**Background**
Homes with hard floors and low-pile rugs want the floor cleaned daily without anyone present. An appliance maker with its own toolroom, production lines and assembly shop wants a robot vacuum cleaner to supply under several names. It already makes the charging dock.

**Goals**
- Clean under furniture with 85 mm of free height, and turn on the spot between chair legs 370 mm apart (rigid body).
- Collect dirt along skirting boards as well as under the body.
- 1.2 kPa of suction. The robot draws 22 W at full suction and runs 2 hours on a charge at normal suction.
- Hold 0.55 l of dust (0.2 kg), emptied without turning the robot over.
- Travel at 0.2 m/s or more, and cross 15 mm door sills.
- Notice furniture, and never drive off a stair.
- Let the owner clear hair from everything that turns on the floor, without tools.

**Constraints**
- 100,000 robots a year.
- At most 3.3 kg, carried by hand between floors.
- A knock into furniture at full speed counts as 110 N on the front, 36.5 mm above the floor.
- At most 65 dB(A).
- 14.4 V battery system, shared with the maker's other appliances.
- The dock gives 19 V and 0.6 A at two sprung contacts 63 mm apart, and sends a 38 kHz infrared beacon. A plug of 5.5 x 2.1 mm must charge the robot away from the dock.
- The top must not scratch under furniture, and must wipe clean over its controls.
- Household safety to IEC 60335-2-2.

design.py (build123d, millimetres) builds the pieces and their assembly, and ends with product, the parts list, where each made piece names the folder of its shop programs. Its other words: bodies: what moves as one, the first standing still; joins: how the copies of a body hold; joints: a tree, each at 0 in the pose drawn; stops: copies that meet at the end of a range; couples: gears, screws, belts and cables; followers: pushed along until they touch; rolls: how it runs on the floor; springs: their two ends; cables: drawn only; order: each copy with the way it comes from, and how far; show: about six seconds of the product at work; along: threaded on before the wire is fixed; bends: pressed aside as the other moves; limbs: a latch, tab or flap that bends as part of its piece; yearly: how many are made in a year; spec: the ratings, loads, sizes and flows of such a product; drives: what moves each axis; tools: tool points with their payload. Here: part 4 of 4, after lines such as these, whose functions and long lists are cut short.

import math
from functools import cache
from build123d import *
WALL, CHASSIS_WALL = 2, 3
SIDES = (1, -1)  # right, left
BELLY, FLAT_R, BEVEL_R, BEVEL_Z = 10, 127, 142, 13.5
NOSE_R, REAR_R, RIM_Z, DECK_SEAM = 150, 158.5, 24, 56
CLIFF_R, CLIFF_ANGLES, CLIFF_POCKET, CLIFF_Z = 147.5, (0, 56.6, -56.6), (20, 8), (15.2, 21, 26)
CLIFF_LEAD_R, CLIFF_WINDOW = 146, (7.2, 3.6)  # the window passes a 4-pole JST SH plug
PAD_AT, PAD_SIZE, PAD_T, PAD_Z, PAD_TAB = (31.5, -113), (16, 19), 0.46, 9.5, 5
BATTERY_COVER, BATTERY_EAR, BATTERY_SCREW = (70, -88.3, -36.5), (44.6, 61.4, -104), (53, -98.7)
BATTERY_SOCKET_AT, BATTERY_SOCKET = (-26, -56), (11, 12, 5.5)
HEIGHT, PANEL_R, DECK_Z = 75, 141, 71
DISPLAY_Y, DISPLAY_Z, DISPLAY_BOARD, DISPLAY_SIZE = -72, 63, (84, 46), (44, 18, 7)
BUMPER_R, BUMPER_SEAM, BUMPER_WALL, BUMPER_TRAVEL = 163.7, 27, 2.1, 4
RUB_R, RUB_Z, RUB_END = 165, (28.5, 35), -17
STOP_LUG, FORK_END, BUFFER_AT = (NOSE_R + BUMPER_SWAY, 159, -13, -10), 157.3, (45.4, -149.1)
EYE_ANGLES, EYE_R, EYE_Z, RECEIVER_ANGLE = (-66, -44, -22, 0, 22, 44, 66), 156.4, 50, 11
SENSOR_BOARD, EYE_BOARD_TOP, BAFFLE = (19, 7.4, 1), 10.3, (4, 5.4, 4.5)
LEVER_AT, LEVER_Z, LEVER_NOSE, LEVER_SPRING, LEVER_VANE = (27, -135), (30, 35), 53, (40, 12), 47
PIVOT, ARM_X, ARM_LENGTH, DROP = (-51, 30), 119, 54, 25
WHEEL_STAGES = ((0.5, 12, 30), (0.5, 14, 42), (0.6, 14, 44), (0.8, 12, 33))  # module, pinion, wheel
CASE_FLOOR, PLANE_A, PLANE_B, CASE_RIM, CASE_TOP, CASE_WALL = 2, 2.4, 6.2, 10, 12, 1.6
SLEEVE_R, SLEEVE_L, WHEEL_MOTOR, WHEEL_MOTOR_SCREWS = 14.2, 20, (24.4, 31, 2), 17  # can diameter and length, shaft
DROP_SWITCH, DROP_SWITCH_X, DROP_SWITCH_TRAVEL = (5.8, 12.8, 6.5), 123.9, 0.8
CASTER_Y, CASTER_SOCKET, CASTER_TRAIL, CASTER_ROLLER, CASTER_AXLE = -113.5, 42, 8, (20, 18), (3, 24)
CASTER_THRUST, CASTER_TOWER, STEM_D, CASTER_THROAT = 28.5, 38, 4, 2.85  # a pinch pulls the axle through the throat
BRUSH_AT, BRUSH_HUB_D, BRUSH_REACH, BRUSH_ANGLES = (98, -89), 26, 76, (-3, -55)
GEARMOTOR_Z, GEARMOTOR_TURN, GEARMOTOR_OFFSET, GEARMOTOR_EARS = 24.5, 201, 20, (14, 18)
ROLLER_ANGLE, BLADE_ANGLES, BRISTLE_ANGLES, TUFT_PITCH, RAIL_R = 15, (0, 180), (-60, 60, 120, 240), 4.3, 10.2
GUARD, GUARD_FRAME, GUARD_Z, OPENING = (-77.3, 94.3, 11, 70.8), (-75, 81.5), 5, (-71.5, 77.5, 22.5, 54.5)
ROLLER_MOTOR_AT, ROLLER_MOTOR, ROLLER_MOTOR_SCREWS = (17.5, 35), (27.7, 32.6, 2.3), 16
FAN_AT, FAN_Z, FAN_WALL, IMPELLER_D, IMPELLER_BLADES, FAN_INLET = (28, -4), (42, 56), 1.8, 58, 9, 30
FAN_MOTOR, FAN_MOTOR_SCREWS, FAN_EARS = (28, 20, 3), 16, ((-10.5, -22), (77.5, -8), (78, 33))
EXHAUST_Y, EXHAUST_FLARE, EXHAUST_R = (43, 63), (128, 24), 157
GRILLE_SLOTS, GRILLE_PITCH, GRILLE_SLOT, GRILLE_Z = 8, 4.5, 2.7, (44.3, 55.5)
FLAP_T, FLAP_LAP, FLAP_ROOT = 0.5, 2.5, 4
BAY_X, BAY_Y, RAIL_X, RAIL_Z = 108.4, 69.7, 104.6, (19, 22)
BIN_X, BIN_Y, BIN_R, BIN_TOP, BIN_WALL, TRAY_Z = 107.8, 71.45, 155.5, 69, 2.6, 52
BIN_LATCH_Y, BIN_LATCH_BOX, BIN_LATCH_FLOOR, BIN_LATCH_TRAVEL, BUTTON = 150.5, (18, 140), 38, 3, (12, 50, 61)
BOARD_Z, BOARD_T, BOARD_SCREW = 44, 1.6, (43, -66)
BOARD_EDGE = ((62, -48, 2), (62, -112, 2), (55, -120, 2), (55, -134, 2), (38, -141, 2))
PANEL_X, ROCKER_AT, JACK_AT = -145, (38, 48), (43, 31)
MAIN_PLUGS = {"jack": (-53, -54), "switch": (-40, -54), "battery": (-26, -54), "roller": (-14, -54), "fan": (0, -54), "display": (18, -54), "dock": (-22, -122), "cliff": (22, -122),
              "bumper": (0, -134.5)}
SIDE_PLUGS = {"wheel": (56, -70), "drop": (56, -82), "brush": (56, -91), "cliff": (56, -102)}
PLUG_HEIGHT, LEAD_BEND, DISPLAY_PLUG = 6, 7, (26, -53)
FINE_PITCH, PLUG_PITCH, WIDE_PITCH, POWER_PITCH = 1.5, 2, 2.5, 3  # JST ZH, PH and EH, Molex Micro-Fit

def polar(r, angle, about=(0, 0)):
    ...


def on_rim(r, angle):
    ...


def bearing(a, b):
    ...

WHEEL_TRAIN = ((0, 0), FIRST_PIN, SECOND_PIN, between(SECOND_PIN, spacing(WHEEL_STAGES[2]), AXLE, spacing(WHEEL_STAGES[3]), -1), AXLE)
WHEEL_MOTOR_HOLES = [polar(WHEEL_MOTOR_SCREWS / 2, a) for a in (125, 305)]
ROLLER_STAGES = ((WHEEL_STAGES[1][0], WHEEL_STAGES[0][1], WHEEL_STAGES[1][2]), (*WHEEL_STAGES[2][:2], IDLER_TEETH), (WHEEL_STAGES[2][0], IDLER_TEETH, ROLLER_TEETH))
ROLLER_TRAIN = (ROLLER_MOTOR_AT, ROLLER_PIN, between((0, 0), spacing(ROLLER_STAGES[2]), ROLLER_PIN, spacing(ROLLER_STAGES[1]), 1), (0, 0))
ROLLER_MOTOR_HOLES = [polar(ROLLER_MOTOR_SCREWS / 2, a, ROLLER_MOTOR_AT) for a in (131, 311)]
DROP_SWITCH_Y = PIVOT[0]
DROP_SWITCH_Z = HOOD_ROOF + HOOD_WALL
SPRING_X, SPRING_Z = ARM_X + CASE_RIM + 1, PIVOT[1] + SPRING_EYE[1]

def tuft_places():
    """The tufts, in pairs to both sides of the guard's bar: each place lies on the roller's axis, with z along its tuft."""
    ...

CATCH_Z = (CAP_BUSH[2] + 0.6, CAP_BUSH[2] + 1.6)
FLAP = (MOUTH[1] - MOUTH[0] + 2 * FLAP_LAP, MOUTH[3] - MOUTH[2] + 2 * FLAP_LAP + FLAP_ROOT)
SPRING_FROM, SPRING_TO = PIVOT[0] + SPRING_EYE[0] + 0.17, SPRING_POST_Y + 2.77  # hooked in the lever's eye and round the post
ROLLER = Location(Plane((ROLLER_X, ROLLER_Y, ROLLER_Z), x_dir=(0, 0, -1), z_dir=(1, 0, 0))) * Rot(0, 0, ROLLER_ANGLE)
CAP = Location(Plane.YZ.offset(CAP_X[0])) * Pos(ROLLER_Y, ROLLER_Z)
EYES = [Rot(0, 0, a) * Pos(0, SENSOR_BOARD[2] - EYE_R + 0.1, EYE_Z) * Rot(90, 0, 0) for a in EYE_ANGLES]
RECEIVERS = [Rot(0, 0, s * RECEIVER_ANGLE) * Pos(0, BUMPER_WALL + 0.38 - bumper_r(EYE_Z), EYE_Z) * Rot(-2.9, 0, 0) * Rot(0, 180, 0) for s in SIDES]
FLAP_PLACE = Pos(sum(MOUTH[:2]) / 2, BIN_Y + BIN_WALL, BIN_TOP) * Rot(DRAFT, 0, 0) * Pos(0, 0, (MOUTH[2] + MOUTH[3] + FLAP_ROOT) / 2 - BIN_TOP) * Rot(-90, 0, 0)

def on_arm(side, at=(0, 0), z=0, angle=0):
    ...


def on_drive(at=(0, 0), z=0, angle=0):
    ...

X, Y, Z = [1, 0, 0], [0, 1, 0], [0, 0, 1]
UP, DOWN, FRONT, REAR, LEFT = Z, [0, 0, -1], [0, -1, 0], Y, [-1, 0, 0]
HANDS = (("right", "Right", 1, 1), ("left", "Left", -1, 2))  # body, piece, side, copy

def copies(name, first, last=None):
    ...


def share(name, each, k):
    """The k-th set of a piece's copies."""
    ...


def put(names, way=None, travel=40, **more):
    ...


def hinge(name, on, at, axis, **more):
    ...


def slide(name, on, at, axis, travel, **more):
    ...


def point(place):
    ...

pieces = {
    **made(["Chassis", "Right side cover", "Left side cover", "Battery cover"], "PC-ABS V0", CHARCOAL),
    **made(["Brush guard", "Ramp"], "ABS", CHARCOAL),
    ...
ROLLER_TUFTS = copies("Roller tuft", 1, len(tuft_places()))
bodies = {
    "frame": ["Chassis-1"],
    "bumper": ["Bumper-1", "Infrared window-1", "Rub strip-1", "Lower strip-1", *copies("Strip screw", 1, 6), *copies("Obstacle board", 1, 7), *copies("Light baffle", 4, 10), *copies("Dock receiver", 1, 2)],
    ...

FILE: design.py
joins = [
    ["Panel tape-1", "Top shell-1", "glue"], ["Top panel-1", "Panel tape-1", "glue"], ["Main switch-1", "Chassis-1", "snap"], ["Display-1", "Display board-1", "solder"],
    *([name, "Chassis-1", "glue"] for name in copies("Battery pad", 1, 2)), *([name, "Chassis-1", "press"] for name in copies("Charging pad", 1, 2)),
    *([baffle, board, "glue"] for baffle, board in zip(copies("Light baffle", 1, 10), (*copies("Sensor board", 1, 3), *copies("Obstacle board", 1, 7)))),
    *(join for k in (1, 2, 3) for join in ([f"Sensor board-{k}", f"Cliff lens-{k}", "glue"], [f"Cliff lens-{k}", "Chassis-1", "glue"])),
    *([name, "Bumper-1", "glue"] for name in ("Infrared window-1", "Rub strip-1", *copies("Obstacle board", 1, 7))),
    *([name, "Infrared window-1", "glue"] for name in copies("Dock receiver", 1, 2)),
    *([name, "Main board-1", "solder"] for name in copies("Light barrier", 1, 2)),
    *([name, "Display board-1", "solder"] for name in copies("Key spring", 1, 4)),
    ["Caster stem-1", "Caster cup-1", "press"], ["Caster axle-1", "Caster cup-1", "snap"],
    ["Roller drive end-1", "Roller core-1", "glue"], ["Roller axle end-1", "Roller core-1", "glue"], ["Roller pin-1", "Roller axle end-1", "press"], ["Cap bush-1", "Roller cap-1", "press"],
    *([name, "Roller core-1", "glue"] for name in copies("Roller blade", 1, 2)), *([name, "Roller core-1", "press"] for name in ROLLER_TUFTS),
    ["Brush guard-1", "Chassis-1", "snap"], ["Ramp-1", "Brush guard-1", "weld"], ["Scraper-1", "Brush guard-1", "glue"],
    ["Drive bush-1", "Drive case-1", "press"], ["Bush-5", "Drive lid-1", "press"], ["Roller pinion-1", "Roller motor shaft-1", "press"],
    ["Impeller-1", "Fan motor shaft-1", "press"], ["Fan lid-1", "Fan housing-1", "weld"], ["Duct-1", "Fan lid-1", "weld"],
    *([f"Fan sleeve-{k}", f"Fan mount-{k}", "press"] for k in (1, 2, 3)),
    ["Bin fascia-1", "Bin-1", "weld"], ["Bin lid-1", "Bin-1", "snap"], ["Filter frame-1", "Filter tray-1", "snap"],
    ["Prefilter-1", "Filter frame-1", "glue"], ["Pleated filter-1", "Filter frame-1", "press"],  # the mesh is washed with its frame; the pleats lift out
    ["Mouth seal-1", "Bin-1", "glue"], ["Outlet seal-1", "Bin lid-1", "glue"], ["Tray seal-1", "Filter tray-1", "glue"], ["Mouth flap-1", "Bin-1", "glue"],
]

BUMPER_TURN = round(math.degrees(BUMPER_TRAVEL / 2 / FORK_END), 2)
joints = [
    # A knock on a flank turns the bumper about its nose, and trips only that side's lever.
    {"name": "bumper", "type": "turn-slide", "on": "frame", "moves": "bumper", "at": [0, -NOSE_R, BUMPER_SEAM], "axis": Y, "about": Z,
     "range": {"slide": [0, BUMPER_TRAVEL], "turn": [-BUMPER_TURN, BUMPER_TURN]}, "after": {"bumper.slide": BUMPER_TRAVEL / 2}},
    hinge("caster", "frame", (0, CASTER_Y, CASTER_TOWER - 4), Z),
    hinge("caster roller", "caster", (0, CASTER_Y + CASTER_TRAIL, CASTER_ROLLER[0] / 2), X),
    hinge("roller", "frame", point(ROLLER), X),
    *(hinge(name, "frame", point(on_drive(ROLLER_TRAIN[k], PLANE_B)), X) for k, name in enumerate(("roller rotor", "roller second gear", "idler", "roller gear"))),
    hinge("fan", "frame", (*FAN_AT, FAN_Z[0]), Z),
    slide("bin", "frame", (0, BIN_Y, RAIL_Z[1]), Y, [0, 100], comes_out=True, after={"bin latch": -BIN_LATCH_TRAVEL}),
    slide("bin latch", "bin", (0, BIN_LATCH_Y, BUTTON[1]), Z, [-BIN_LATCH_TRAVEL, 0]),
    hinge("mouth flap", "bin", point(FLAP_PLACE * Pos(0, FLAP_ROOT - FLAP[1] / 2, FLAP_T / 2)), X, range=[0, 60], flexes="Mouth flap-1", holds_by="load"),
]

stops = [
    {"joint": "bumper.slide", "at": 0, "between": ["Lower strip-1", "Chassis-1"]},
    {"joint": "bumper.slide", "at": BUMPER_TRAVEL, "between": ["Bumper-1", "Chassis-1"]},
    {"joint": "bin", "at": 0, "between": ["Mouth seal-1", "Chassis-1"]},
    {"joint": "bin latch", "at": 0, "between": ["Latch washer-1", "Bin-1"]},
    {"joint": "bin latch", "at": -BIN_LATCH_TRAVEL, "between": ["Bin latch-1", "Bin fascia-1"]},
]


def train(names, gears, stages):
    """Each gear follows the next, from the output back to the motor."""
    return [{"follows": names[k], "drive": names[k + 1], "ratio": -stage[2] / stage[1], "between": gears[k : k + 2]} for k, stage in reversed(list(enumerate(stages)))]


couples = [
    {"follows": "roller gear", "drive": "roller", "ratio": 1, "between": ["Roller gear-1", "Roller drive end-1"]},  # square peg in its socket
    *train(["roller rotor", "roller second gear", "idler", "roller gear"], ["Roller pinion-1", "Second gear-3", "Idler gear-1", "Roller gear-1"], ROLLER_STAGES),
]
# The two spring fingers of the roller's cap
limbs = [{"name": f"cap finger {k}", "of": "Roller cap-1", "box": [[*low, CATCH_Z[0] - 0.1], [*high, CATCH_Z[1] + 0.1]],
          "at": point(CAP * Pos(s * 1.65, -s * 2.7, sum(CATCH_Z) / 2)), "axis": LEFT, "range": [0, 6]}
         for k, s, low, high in ((1, 1, (1.1, -2.7), (2.2, 1.4)), (2, -1, (-2.2, -1.4), (-1.1, 2.7)))]
followers = []
springs = [{"copy": "Latch spring-1", "from": ["bin", [0, BIN_LATCH_Y, BIN_LATCH_FLOOR + WALL]], "to": ["bin latch", [0, BIN_LATCH_Y, BUTTON[2] - 1.8]]}]
drives = [
    {"joint": "roller", "by": ["Roller motor-1", "Roller motor shaft-1"], "rated": 0.04, "peak": 0.15, "speed": 7200},  # 7:1
    {"joint": "fan", "by": ["Fan motor-1", "Fan motor shaft-1"], "rated": 0.005, "peak": 0.012, "speed": 90000},
]
modules = []

for hand, Hand, s, k in HANDS:
    arm, case, lid, housing, lever = f"{hand} arm", f"{Hand} arm case-1", f"{Hand} arm lid-1", f"{Hand} wheel housing-1", f"{Hand} bump lever-1"
    stages = [f"{hand} {name}" for name in ("rotor", "first gear", "second gear", "third gear", "wheel")]
    gears = [f"{name}-{k}" for name in ("Wheel pinion", "First gear", "Second gear", "Third gear", "Axle gear")]
    inner_bush, outer_bush = share("Bush", 2, k)
    outboard, inboard = [s, 0, 0], [-s, 0, 0]
    bodies |= {
        arm: [case, lid, inner_bush, outer_bush, f"Wheel motor-{k}", *share("Lid screw", 4, k), *share("Gear pin", 3, k), *share("Motor screw", 2, k)],
        stages[0]: [f"Wheel motor shaft-{k}", gears[0]],
        **{stages[n]: [gears[n]] for n in (1, 2, 3)},
        stages[4]: [gears[4], f"Hub-{k}", f"Tyre-{k}", f"Hub screw-{k}"],
        f"{hand} drop switch": [f"Drop switch plunger-{k}"],
        f"{hand} brush": [f"Side gearmotor shaft-{k}", f"Brush hub-{k}", f"Brush arms-{k}", *share("Tuft", 3, k)],
        f"{hand} bump lever": [lever],
    }
    joins += [
        [inner_bush, case, "press"], [outer_bush, lid, "press"],
        [gears[0], f"Wheel motor shaft-{k}", "press"], [f"Tyre-{k}", f"Hub-{k}", "press"], [f"Drop switch-{k}", housing, "snap"],
        [f"Brush hub-{k}", f"Side gearmotor shaft-{k}", "snap"], *([f"Brush arms-{k}", name, "overmould"] for name in (f"Brush hub-{k}", *share("Tuft", 3, k))),
    ]
    joints += [
        hinge(arm, "frame", point(on_arm(s, z=-SLEEVE_L / 2)), X, range=[-DROP, 0], lifted=True),
        *(hinge(name, arm, point(on_arm(s, at, PLANE_B)), X) for name, at in zip(stages, WHEEL_TRAIN)),
        slide(f"{hand} drop switch", "frame", (s * DROP_SWITCH_X, DROP_SWITCH_Y, DROP_SWITCH_Z), Z, [-DROP_SWITCH_TRAVEL, 0]),
        hinge(f"{hand} brush", "frame", (s * BRUSH_AT[0], BRUSH_AT[1], GEARMOTOR_Z), Z),
        hinge(f"{hand} bump lever", "frame", (s * LEVER_AT[0], LEVER_AT[1], LEVER_Z[1]), [0, 0, s], range=[0, 12]),
    ]
    stops += [{"joint": arm, "at": at, "between": [lid, housing]} for at in (-DROP, 0)]
    couples += train(stages, gears, WHEEL_STAGES)
    followers += [{"joint": f"{hand} drop switch", "between": [f"Drop switch plunger-{k}", case], "toward": -1}, {"joint": f"{hand} bump lever", "between": [lever, "Bumper-1"], "toward": -1}]
    springs += [
        {"copy": f"Wheel spring-{k}", "from": [arm, [s * SPRING_X, SPRING_FROM, SPRING_Z]], "to": ["frame", [s * SPRING_X, SPRING_TO, SPRING_Z]]},
        {"copy": f"Lever spring-{k}", "from": [f"{hand} bump lever", [s * LEVER_SPRING[0], LEVER_AT[1] + 1.2, sum(LEVER_Z) / 2]],
         "to": ["frame", [s * LEVER_SPRING[0], LEVER_AT[1] + 1.2 + LEVER_SPRING[1], sum(LEVER_Z) / 2]]},
    ]
    drives += [
        {"joint": stages[4], "by": [f"Wheel motor-{k}", f"Wheel motor shaft-{k}"], "rated": 0.1, "peak": 0.45, "speed": 425},  # 64.8:1, 0.25 m/s
        {"joint": f"{hand} brush", "by": [f"Side gearmotor-{k}", f"Side gearmotor shaft-{k}"], "rated": 0.03, "peak": 0.08, "speed": 900},
    ]
    modules += [
        {"group": f"{hand} lid", "steps": [put(lid), put(outer_bush, inboard, 10)]},
        {"group": f"{hand} tyre", "steps": [put(f"Hub-{k}"), put(f"Tyre-{k}", inboard, 25)]},
        {"group": f"{hand} gear arm", "steps": [
            put(case), put(inner_bush, inboard, 10), put(share("Gear pin", 3, k), outboard, 15), put([f"Wheel motor-{k}", f"Wheel motor shaft-{k}"], inboard, 40),
            put(share("Motor screw", 2, k), outboard, 15), *(put(gears[n], outboard, 35) for n in (4, 2, 3, 1, 0)),
            put(f"@{hand} lid", outboard, 15), put(share("Lid screw", 4, k), outboard, 15), put(f"@{hand} tyre", inboard, 20), put(f"Hub screw-{k}", inboard, 15)]},
        {"group": f"{hand} wheel module", "steps": [
            put(housing), put(f"@{hand} gear arm", DOWN, 60), put([f"Drop switch-{k}", f"Drop switch plunger-{k}"], UP, 15), put(f"Wheel spring-{k}", UP, 15)]},
        put(f"@{hand} wheel module", UP, 70), put(share("Housing screw", 3, k), UP, 15),
        put(f"{Hand} side cover-1", DOWN, 20), put(share("Cover screw", 3, k), DOWN, 15),
    ]

order = [
    put("Chassis-1"), put(copies("Charging pad", 1, 2), DOWN, 12), put(copies("Battery pad", 1, 2), DOWN, 30),
    *({"group": f"cliff sensor {k}", "steps": [put(f"Sensor board-{k}"), put(f"Light baffle-{k}", DOWN, 10), put(f"Cliff lens-{k}", DOWN, 15)]} for k in (1, 2, 3)),
    *(put(f"@cliff sensor {k}", DOWN, 15) for k in (1, 2, 3)),
    put("Charging socket-1", LEFT, 30), put("Socket nut-1", X, 14), put("Leaf spring-1", FRONT, 15), put(copies("Leaf screw", 1, 2), FRONT, 15),
    {"group": "caster", "steps": [put("Caster cup-1"), {"group": "caster roller", "steps": [put("Caster roller-1"), put("Caster axle-1", X, 30)]},
                                  put("@caster roller", DOWN, 25), put("Caster washer-1", UP, 5)]},
    put("@caster", DOWN, 30), put("Caster stem-1", UP, 25),
    *(put([f"Side gearmotor-{k}", f"Side gearmotor shaft-{k}"], UP, 55) for k in (1, 2)), put(copies("Gearmotor screw", 1, 4), UP, 15),
    {"group": "drive lid", "steps": [put("Drive lid-1"), put("Bush-5", X, 10)]},
    {"group": "roller drive", "steps": [
        put("Drive case-1"), put(["Drive bush-1", *copies("Gear pin", 7, 8)], LEFT, 15), put(["Roller motor-1", "Roller motor shaft-1"], X, 20), put(copies("Motor screw", 5, 6), LEFT, 15),
        *(put(name, LEFT, 25) for name in ("Roller pinion-1", "Second gear-3", "Idler gear-1", "Roller gear-1")), put("@drive lid", LEFT, 15), put(copies("Lid screw", 9, 11), LEFT, 15)]},
    put("@roller drive", path=[[-0.5, 0, 0], [0, 0, 14.5], [-6, 0, 0], [0, 0, 60]]), put(copies("Drive screw", 1, 2), UP, 15),
    *modules, put("Main switch-1", LEFT, 35),
    {"group": "fan", "steps": [
        put("Fan housing-1"), put(["Fan motor-1", "Fan motor shaft-1"], DOWN, 20), put(copies("Motor screw", 7, 8), UP, 20), put("Impeller-1", UP, 20),
        put(copies("Fan mount", 1, 3), UP, 10), put(copies("Fan sleeve", 1, 3), DOWN, 10), put("Fan lid-1", UP, 10), put("Duct-1", UP, 10)]},
    put("@fan", UP, 50), put(copies("Fan washer", 1, 3), UP, 10), put(copies("Fan screw", 1, 3), UP, 20),
    put(["Right bump lever-1", "Left bump lever-1"], UP, 35), put(copies("Lever spring", 1, 2), UP, 30),
    {"group": "main board", "steps": [put("Main board-1"), put(copies("Light barrier", 1, 2), DOWN, 10)]},
    put("@main board", UP, 30), put(copies("Board screw", 1, 4), UP, 15),
    {"group": "filter", "steps": [put("Filter frame-1"), put("Prefilter-1", UP, 15), put("Pleated filter-1", UP, 15)]},
    {"group": "tray", "steps": [put("Filter tray-1"), put("Tray seal-1", UP, 10)]},
    {"group": "bin lid", "steps": [put("Bin lid-1"), put("Outlet seal-1", FRONT, 10), put("@tray", DOWN, 10), put(copies("Tray screw", 1, 5), DOWN, 15), put("@filter", DOWN, 15)]},
    {"group": "bin", "steps": [
        put("Bin-1"), put("Mouth flap-1", path=[[0, 8, 0], [0, 0, 55]]), put("Latch spring-1", UP, 35), put("Bin latch-1", UP, 35), put("Latch washer-1", DOWN, 30), put("Latch screw-1", DOWN, 40),
        put("Bin fascia-1", REAR, 20), put("Mouth seal-1", FRONT, 10), put("@bin lid", UP, 30)]},
    put("@bin", REAR, 100),
    {"group": "display", "steps": [put("Display board-1"), put(["Display-1", *copies("Key spring", 1, 4)], UP, 10)]},
    {"group": "top", "steps": [put("Top shell-1"), put("Panel tape-1", UP, 10), put("Top panel-1", UP, 10), put("@display", DOWN, 20), put(copies("Display screw", 1, 4), DOWN, 15)]},
    put("@top", UP, 60), put(copies("Shell screw", 1, 6), DOWN, 60),
    *({"group": f"eye {n}", "steps": [put(f"Obstacle board-{1 + n}"), put(f"Light baffle-{4 + n}", [*on_rim(1, a), 0], 10)]} for n, a in enumerate(EYE_ANGLES)),
    {"group": "bumper", "steps": [
        put("Bumper-1"), put("Infrared window-1", FRONT, 120), put("Rub strip-1", FRONT, 160),
        *(put(f"@eye {n}", [-v for v in (*on_rim(1, a), 0)], 20) for n, a in enumerate(EYE_ANGLES)), put(copies("Dock receiver", 1, 2), REAR, 20)]},
    put("@bumper", UP, 55), put("Lower strip-1", DOWN, 25), put(copies("Strip screw", 1, 6), DOWN, 15),
    put("Battery-1", DOWN, 30),
    put("Battery cover-1", turn={"at": [0, BATTERY_COVER[2], BELLY + WALL], "axis": X, "angle": 8}, path=[[0, -3.5, -0.5], [0, 0, -15]]), put(copies("Cover screw", 7, 8), DOWN, 15),
    {"group": "roller cap", "steps": [put("Roller cap-1"), put("Cap bush-1", LEFT, 10)]},
    {"group": "roller", "steps": [
        put("Roller core-1"),
        *(put(share("Roller tuft", 2, n), list((ROLLER * place).z_axis.direction), 15) for n, place in enumerate(tuft_places()[::2], 1)),
        *(put(f"Roller blade-{n}", [0, *polar(1, ROLLER_ANGLE + a - 90)], 25) for n, a in enumerate(BLADE_ANGLES, 1)),
        put("Roller drive end-1", LEFT, 15), put("Roller axle end-1", X, 15), put("Roller pin-1", X, 15), put("Felt washer-1", LEFT, 12), put("Felt washer-2", X, 12),
        put("@roller cap", X, 12)]},
    put("@roller", path=[[5.6, 0, 0], [0, 0, -40]]),
    {"group": "guard", "steps": [put("Brush guard-1"), put("Ramp-1", UP, 25), put("Scraper-1", DOWN, 10)]},
    put("@guard", turn={"at": [0, 68, 13.5], "axis": X, "angle": 16}, path=[[0, 0, -0.15], [0, -3, -0.9], [0, 0, -25]]),
    *({"group": f"side brush {k}", "steps": [put(f"Brush hub-{k}"), put(f"Brush arms-{k}", UP, 15), put(share("Tuft", 3, k), UP, 15)]} for k in (1, 2)),
    *(put(f"@side brush {k}", DOWN, 15) for k in (1, 2)),
]


def cable(d, colour, *points, body="frame"):
    """A cable through points; a point that lies on another body begins with that body's name."""
    places = [Vector(p[-3:]) for p in points]
    legs = [(b - a).normalized() for a, b in zip(places, places[1:])]
    ways = [(a + b).normalized() for a, b in zip(legs, legs[1:])]
    ways = [(legs[0] * 2 - ways[0]).normalized(), *ways, (legs[-1] * 2 - ways[-1]).normalized()]
    return {"d": d, "finish": f"{colour} plastic",
            "through": [[p[0] if len(p) == 4 else body, [round(v, 2) for v in at], [round(v, 3) for v in way]] for p, at, way in zip(points, places, ways)]}


def into(plug, approach):
    """The last points of a cable, which comes from the given side and arches down into an upright socket of the main board."""
    top, way = Vector(*plug, BOARD_Z + BOARD_T + PLUG_HEIGHT), Vector(*approach).normalized()
    return [tuple(top + way * (LEAD_BEND + along) + Vector(0, 0, up)) for along, up in (polar(LEAD_BEND, a) for a in (100, 140, 180))]


def into_edge(plug):
    """The last points of a cable that runs level into a power socket on the main board's rear edge."""
    return [(plug[0], BOARD_EDGE[0][1] + y, BOARD_Z + BOARD_T + 2.4) for y in (7, 0.5)]


def spread(at, way, count, pitch=1):
    return [tuple(Vector(at) + Vector(way) * (pitch * (k - (count - 1) / 2))) for k in range(count)]


def loom(d, colours, ends, route, across, tail, row):
    """Cores side by side from their terminals to a socket, whose pins follow each other by row."""
    n = len(colours)
    lanes = zip(ends, *(spread(p, across, n, 1.1 * d) for p in route), *(spread(p, row, n) for p in tail))
    return [cable(d, colour, *lane) for colour, lane in zip(colours, lanes)]


def terminals(place, size):
    return [point(place * Pos(0, s * 9, -size[1] - 2)) for s in SIDES]


HARNESS_R, HARNESS_Z = EYE_R - 2, 62
BUMPER_POLES = ("left beacon", 0, 1, 2, "+3V3", "GND", "IR", 3, 4, 5, 6, "right beacon")  # numbers: the obstacle boards' signals
EYE_POLES = ("+3V3", "GND", "IR", "signal")
RECEIVER_LEGS = {"signal": -2, "GND": 0, "+3V3": 2}  # from left to right, seen from the front, as on a TSOP38238


def on_bumper(place):
    return ("bumper", *point(place))


def eye_plug(n, pole):
    """From the harness, down into the plug of an obstacle board."""
    x = 1.5 - EYE_POLES.index(pole)
    return [on_bumper(EYES[n] * Pos(x, EYE_BOARD_TOP + up, SENSOR_BOARD[2] + out)) for up, out in ((5, 0.2), (3.4, 1.5), (0, 1.5))]


def receiver_lead(k, pole):
    return [on_bumper(RECEIVERS[k] * Pos(RECEIVER_LEGS[pole], y, z)) for y, z in ((3.6, -9.5), (2.6, -6))]


def round_bumper(start, end, pole):
    """A core's lane behind the bumper's ribs, between two angles."""
    way, lane = math.copysign(2.5, end - start), HARNESS_Z + 0.55 * abs(BUMPER_POLES.index(pole) - 3.6)
    steps = math.ceil(abs(end - start) / 11)
    return [("bumper", *on_rim(HARNESS_R, start + way + (end - start - 2 * way) * k / steps), lane) for k in range(steps + 1)]


def service_loop(pole):
    """From the main board's front socket, back over the board and out through the window: 100 long, so that it is plugged with the bumper lifted."""
    x, z = PLUG_PITCH * (BUMPER_POLES.index(pole) - 5.5), BOARD_Z + BOARD_T + 2.4
    way = ((-141, z), (-143.6, z + 1), (-144.4, z + 4), (-141, z + 7.5), (-116, z + 8), (-112, z + 11.5), (-116, z + 15), (-138, z + 15), (-143.5, z + 11.5), (-146.2, z + 7), (-149.5, z + 5.8))
    return [*((x * (1 if k < 2 else 0.6), y, z) for k, (y, z) in enumerate(way)), ("bumper", 0.6 * x, -153.6, z + 9.5)]


# Rails:
#   VBAT, 14.4 V (12 to 16.8), 1.05 A at normal suction, 1.5 A at full and 4 A at most: the pack, through the main switch and the 5 A fuse F1
#   VDOCK, 19 V 0.6 A: the pads or the socket, through D1 and D2 to the charger U7, which holds 0.6 A and 16.8 V by itself and wakes a flat pack; U1 can only stop it
#   +3V3, 0.3 A: the step-down converter U2, from the pack, the pads or the socket through D9, D10 and D11
# Drivers and inputs of the main board, and their cables:
#   wheel motors: H-bridges U3 and U4, which limit at 0.36 A, the 0.45 N m peak; five cores each, with the Hall encoder's supply and signal;
#     U1 ramps forward starts at 0.5 m/s2, so that the nose stays down with a full bin;
#     it reverses only over floor just crossed, and after a lift or switching on only once it has driven forward, except off the dock
#   roller motor: Q3; side brush motors: Q5 and Q6; each has a red and a black lead, a freewheeling diode and a shunt by which U1 finds a jam;
#     the left brush's plug has its leads changed over, so that both brushes sweep inward
#   fan motor: its own driver, on VBAT; four cores, with speed input and tachometer
#   wheel drop switches: two leads each to an input of U1, which stops all motors
#   cliff sensors: four cores each, plugged at both ends; Q4 flashes all infrared emitters
#   obstacle boards and dock receivers: one harness with a 12-pole plug; supply, ground and flash are spliced at each branch, and each signal has its own core
#   bump sensors: light barriers on the main board; display and touch keys: five cores
#   battery: three cores, with the thermistor; main switch and charging socket: two leads each; charging pads: one lead each
# Wheel motors, cliff sensors and dock receivers are the same parts on both sides, so each core goes to the same pin of the left one as of the right one
# Plugs that fit each other's sockets have the same poles: ZH for display and drop switches, EH for fan and charging, PH for the other motors and sensors
SWITCH_TABS, SOCKET_TAIL = PANEL_X + 16, PANEL_X + 13
PAIR, FIVE = ("red", "black"), ("red", "black", "yellow", "green", "white")
FINE_ROW, ROW, WIDE_ROW, POWER_ROW = ((pitch, 0, 0) for pitch in (FINE_PITCH, PLUG_PITCH, WIDE_PITCH, POWER_PITCH))
FINE_SIDE_ROW, SIDE_ROW = (0, -FINE_PITCH, 0), (0, -PLUG_PITCH, 0)
cables = [
    *loom(1.3, ("red", "white", "black"), spread((BATTERY_SOCKET_AT[0], BATTERY_SOCKET_AT[1] + BATTERY_SOCKET[1] / 2, 35.5), X, 3, POWER_PITCH),
          [(BATTERY_SOCKET_AT[0], y, z) for y, z in ((-46, 36.5), (-40.5, 38.3), (-25, 38.6), *(polar(5, a, (-17, 43.6)) for a in (-90, -45, 0, 45, 90)), (-25, 48.6))], X, into_edge(MAIN_PLUGS["battery"]), POWER_ROW),
    *loom(1.3, ("red", "red"), spread((SWITCH_TABS, ROCKER_AT[0], ROCKER_AT[1] + 2.4), Y, 2, 7),
          [(-125, 42, 58), (-112, 46, 61), (-99, 43, 61), (-94.3, 32, 61), (-94.3, 0, 61), (-80, -20, 61), (-55, -26, 55), (-42.5, -33, 49.5)], (0.6, 0, 0.8), into_edge(MAIN_PLUGS["switch"]), POWER_ROW),
    *loom(1.3, PAIR, spread((SOCKET_TAIL, *JACK_AT), Z, 2, 3),
          [(-126, 45, 32), (-113, 48, 39), (-100, 46, 50), (-94.3, 33, 56), (-94.3, 0, 56), (-86, -26, 56), (-68, -42, 58)], (0.6, 0, 0.8), into(MAIN_PLUGS["jack"], (-1, 1)), WIDE_ROW),
    *loom(1.3, PAIR, terminals(on_drive(ROLLER_MOTOR_AT, angle=bearing(ROLLER_MOTOR_AT, ROLLER_MOTOR_HOLES[0])), ROLLER_MOTOR)[::-1],
          [(-34, 13, 53), (-27, -10, 54), (-20, -36, 57)], X, into(MAIN_PLUGS["roller"], (-0.3, 1)), ROW),
    *loom(1, FIVE[:4], spread((FAN_AT[0], FAN_AT[1] - FAN_MOTOR[0] / 2 + 0.5, FAN_Z[0] - FAN_MOTOR[1] + 2), X, 4, 1.2),
          [(25, -23, 25.5), (13, -28, 31), (-2, -33, 37), (-7, -37.5, 46), (-5.5, -40.5, 55)], (0.7, -0.7, 0), into(MAIN_PLUGS["fan"], (-0.4, 1)), WIDE_ROW),
    *loom(0.7, FIVE, spread((DISPLAY_PLUG[0], DISPLAY_PLUG[1] + 3, DISPLAY_Z + 3), LEFT, 5),
          [(DISPLAY_PLUG[0], -46, 65.6), (33, -39, 65.2), (54, -39, 65), *((x, -39, z) for x, z in (polar(2.7, a, (62, 62.4)) for a in (90, 45, 0, -45, -90))), (54, -39, 59.8), (28, -37, 59.8), (18, -40, 59.8)], (-0.3, 0.95, 0), into(MAIN_PLUGS["display"], (-0.4, 1)), FINE_ROW),
    *loom(0.5, FIVE[:4], spread((0, -CLIFF_LEAD_R, CLIFF_Z[1] + 4), X, 4),
          [(0, -CLIFF_LEAD_R, 30), (2, -145, 37.5), (12, -143.8, 40.5), (19, -143.4, 45), (20, -142.5, 52), (21, -137, 57.5)], (0.9, 0.2, -0.4), into(MAIN_PLUGS["cliff"], (-0.1, -1)), ROW),
    *(cable(0.5, colour, *service_loop(pole), *eye_plug(3, pole)) for pole, colour in zip(EYE_POLES, FIVE[:3])),
    *(cable(0.5, colour, *eye_plug(n, pole)[::-1], *round_bumper(*EYE_ANGLES[n : n + 2], pole), *eye_plug(n + 1, pole)) for n in range(6) for pole, colour in zip(EYE_POLES, FIVE[:3])),
    *(cable(0.5, "green", *service_loop(n), *(round_bumper(math.copysign(2, a), a, n) if a else []), *eye_plug(n, "signal")) for n, a in enumerate(EYE_ANGLES)),
]

for hand, Hand, s, k in HANDS:
    side = lambda *points: [(s * x, y, z) for x, y, z in points]
    plug = {name: (s * x, y) for name, (x, y) in SIDE_PLUGS.items()}
    turn = bearing((0, 0), WHEEL_MOTOR_HOLES[0])
    motor_pins = [(f"{hand} arm", *p) for p in spread(point(on_arm(s, polar(9.5, turn), -WHEEL_MOTOR[1] - 7)), (0, *polar(s, turn + 90)), 5, PLUG_PITCH)]
    brush_tabs = side(*((*polar(GEARMOTOR_OFFSET + n * 3, GEARMOTOR_TURN, BRUSH_AT), GEARMOTOR_Z + 31) for n in SIDES))
    switch_tabs = side(*spread((DROP_SWITCH_X - 0.5, DROP_SWITCH_Y, DROP_SWITCH_Z + DROP_SWITCH[2] + 1), FRONT, 2, 10))
    cliff_lead, aslant = side(*((*on_rim(CLIFF_LEAD_R, CLIFF_ANGLES[1]), z) for z in (CLIFF_Z[1] + 4, 28, 31)), (119, -80, 39), (108, -92, 45), (91, -110, 50), (72, -111, 57)), (0.55, s * 0.83, 0)
    cables += [
        *loom(1, FIVE, motor_pins, side((76, -57.5, 40.5), (72.5, -61.5, 47), (68.5, -65, 55)), FRONT if s > 0 else LEFT, into(plug["wheel"], (s, 0.4)), SIDE_ROW),
        *loom(1, PAIR, switch_tabs, side((114, -53, 66), (96, -63, 63), (76, -76, 60)), FRONT, into(plug["drop"], (s, 0.4)), FINE_SIDE_ROW),
        *loom(1.3, PAIR, brush_tabs, side((73, -95, 60)), FRONT, into(plug["brush"], (s, -0.2)), SIDE_ROW),
        *loom(0.5, FIVE[:4], spread(cliff_lead[0], aslant, 4, 0.7), cliff_lead[1:], aslant, into(plug["cliff"], (s, -0.4)), SIDE_ROW),
        cable(1.3, PAIR[k - 1], *side((PAD_AT[0], PAD_AT[1] - 10, PAD_Z + 6), (30, -124, 22), (22, -128, 34)), *([(5, -131, 39), (-12, -139, 39.5)] if s > 0 else [(-19.5, -139, 39.5)]),
              *((x + s, y, z) for x, y, z in ((-19, -143.4, 45), (-20, -142.5, 52), (-21, -137, 57.5))), *into((MAIN_PLUGS["dock"][0] + s * WIDE_PITCH / 2, MAIN_PLUGS["dock"][1]), (0.1, -1))),
        cable(0.5, "white", *service_loop(f"{hand} beacon"), ("bumper", *on_rim(HARNESS_R, s * (RECEIVER_ANGLE - 4)), 61), *receiver_lead(k - 1, "signal")),
        *(cable(0.5, colour, *eye_plug(3 + s, pole)[::-1], *round_bumper(s * EYE_ANGLES[4], s * RECEIVER_ANGLE, pole), *receiver_lead(k - 1, pole)) for pole, colour in zip(EYE_POLES, PAIR)),
    ]

product = {
    "name": "Robot vacuum cleaner",
    "yearly": 100000,
    "pieces": pieces,
    "bodies": bodies,
    "joins": joins,
    "joints": joints,
    "stops": stops,
    "couples": couples,
    "followers": followers,
    "limbs": limbs,
    "springs": springs,
    "bends": [["Leaf spring-1", "Bumper-1"]],
    "drives": drives,
    "tools": [{"on": "Bin-1", "at": [0, 105, 30], "payload_kg": 0.2}],
    "rolls": {"along": FRONT, "wheels": [["right wheel", "Tyre-1"], ["left wheel", "Tyre-2"], ["caster roller", "Caster roller-1"]]},
    "cables": cables,
    "order": order,
    "show": [
        {"move": {"roll": 350, "right brush": -1440, "left brush": 1440, "roller": 2880, "fan": 7200}, "seconds": 2.8, "steady": True},
        {"move": {"bumper.slide": BUMPER_TRAVEL, "roll": 354, "right brush": -1560, "left brush": 1560, "roller": 3240, "fan": 7920}, "seconds": 0.3},
        {"move": {"bumper.slide": 0, "roll": 200, "caster": 180, "right brush": -2160, "left brush": 2160, "roller": 4320, "fan": 10800}, "seconds": 1.3},
        {"move": {"bin latch": -BIN_LATCH_TRAVEL}, "seconds": 0.3},
        {"move": {"bin": 100}, "seconds": 0.8},
        {"move": {"bin": 0}, "seconds": 0.8},
        {"move": {"bin latch": 0}, "seconds": 0.2},
    ],
    # The mass is an estimate for the robot without its dock and remote; the load is a knock at full speed.
    "spec": {"size": [None, None, HEIGHT], "grams": 2950, "volts": 14.4, "watts": 22, "run_hours": 2,
             "flows": [{"of": "air", "bar": 0.012, "in": [30, OPENING[3] - 1, GUARD_Z + 1], "out": [EXHAUST_R - 12, sum(EXHAUST_Y) / 2, sum(GRILLE_Z) / 2], "open": {"mouth flap": 60}}],
             "loads": [{"on": "Bumper-1", "newtons": 110, "way": REAR, "at": [0, -BUMPER_R, RUB_Z[1] + 1.5]}]},
}
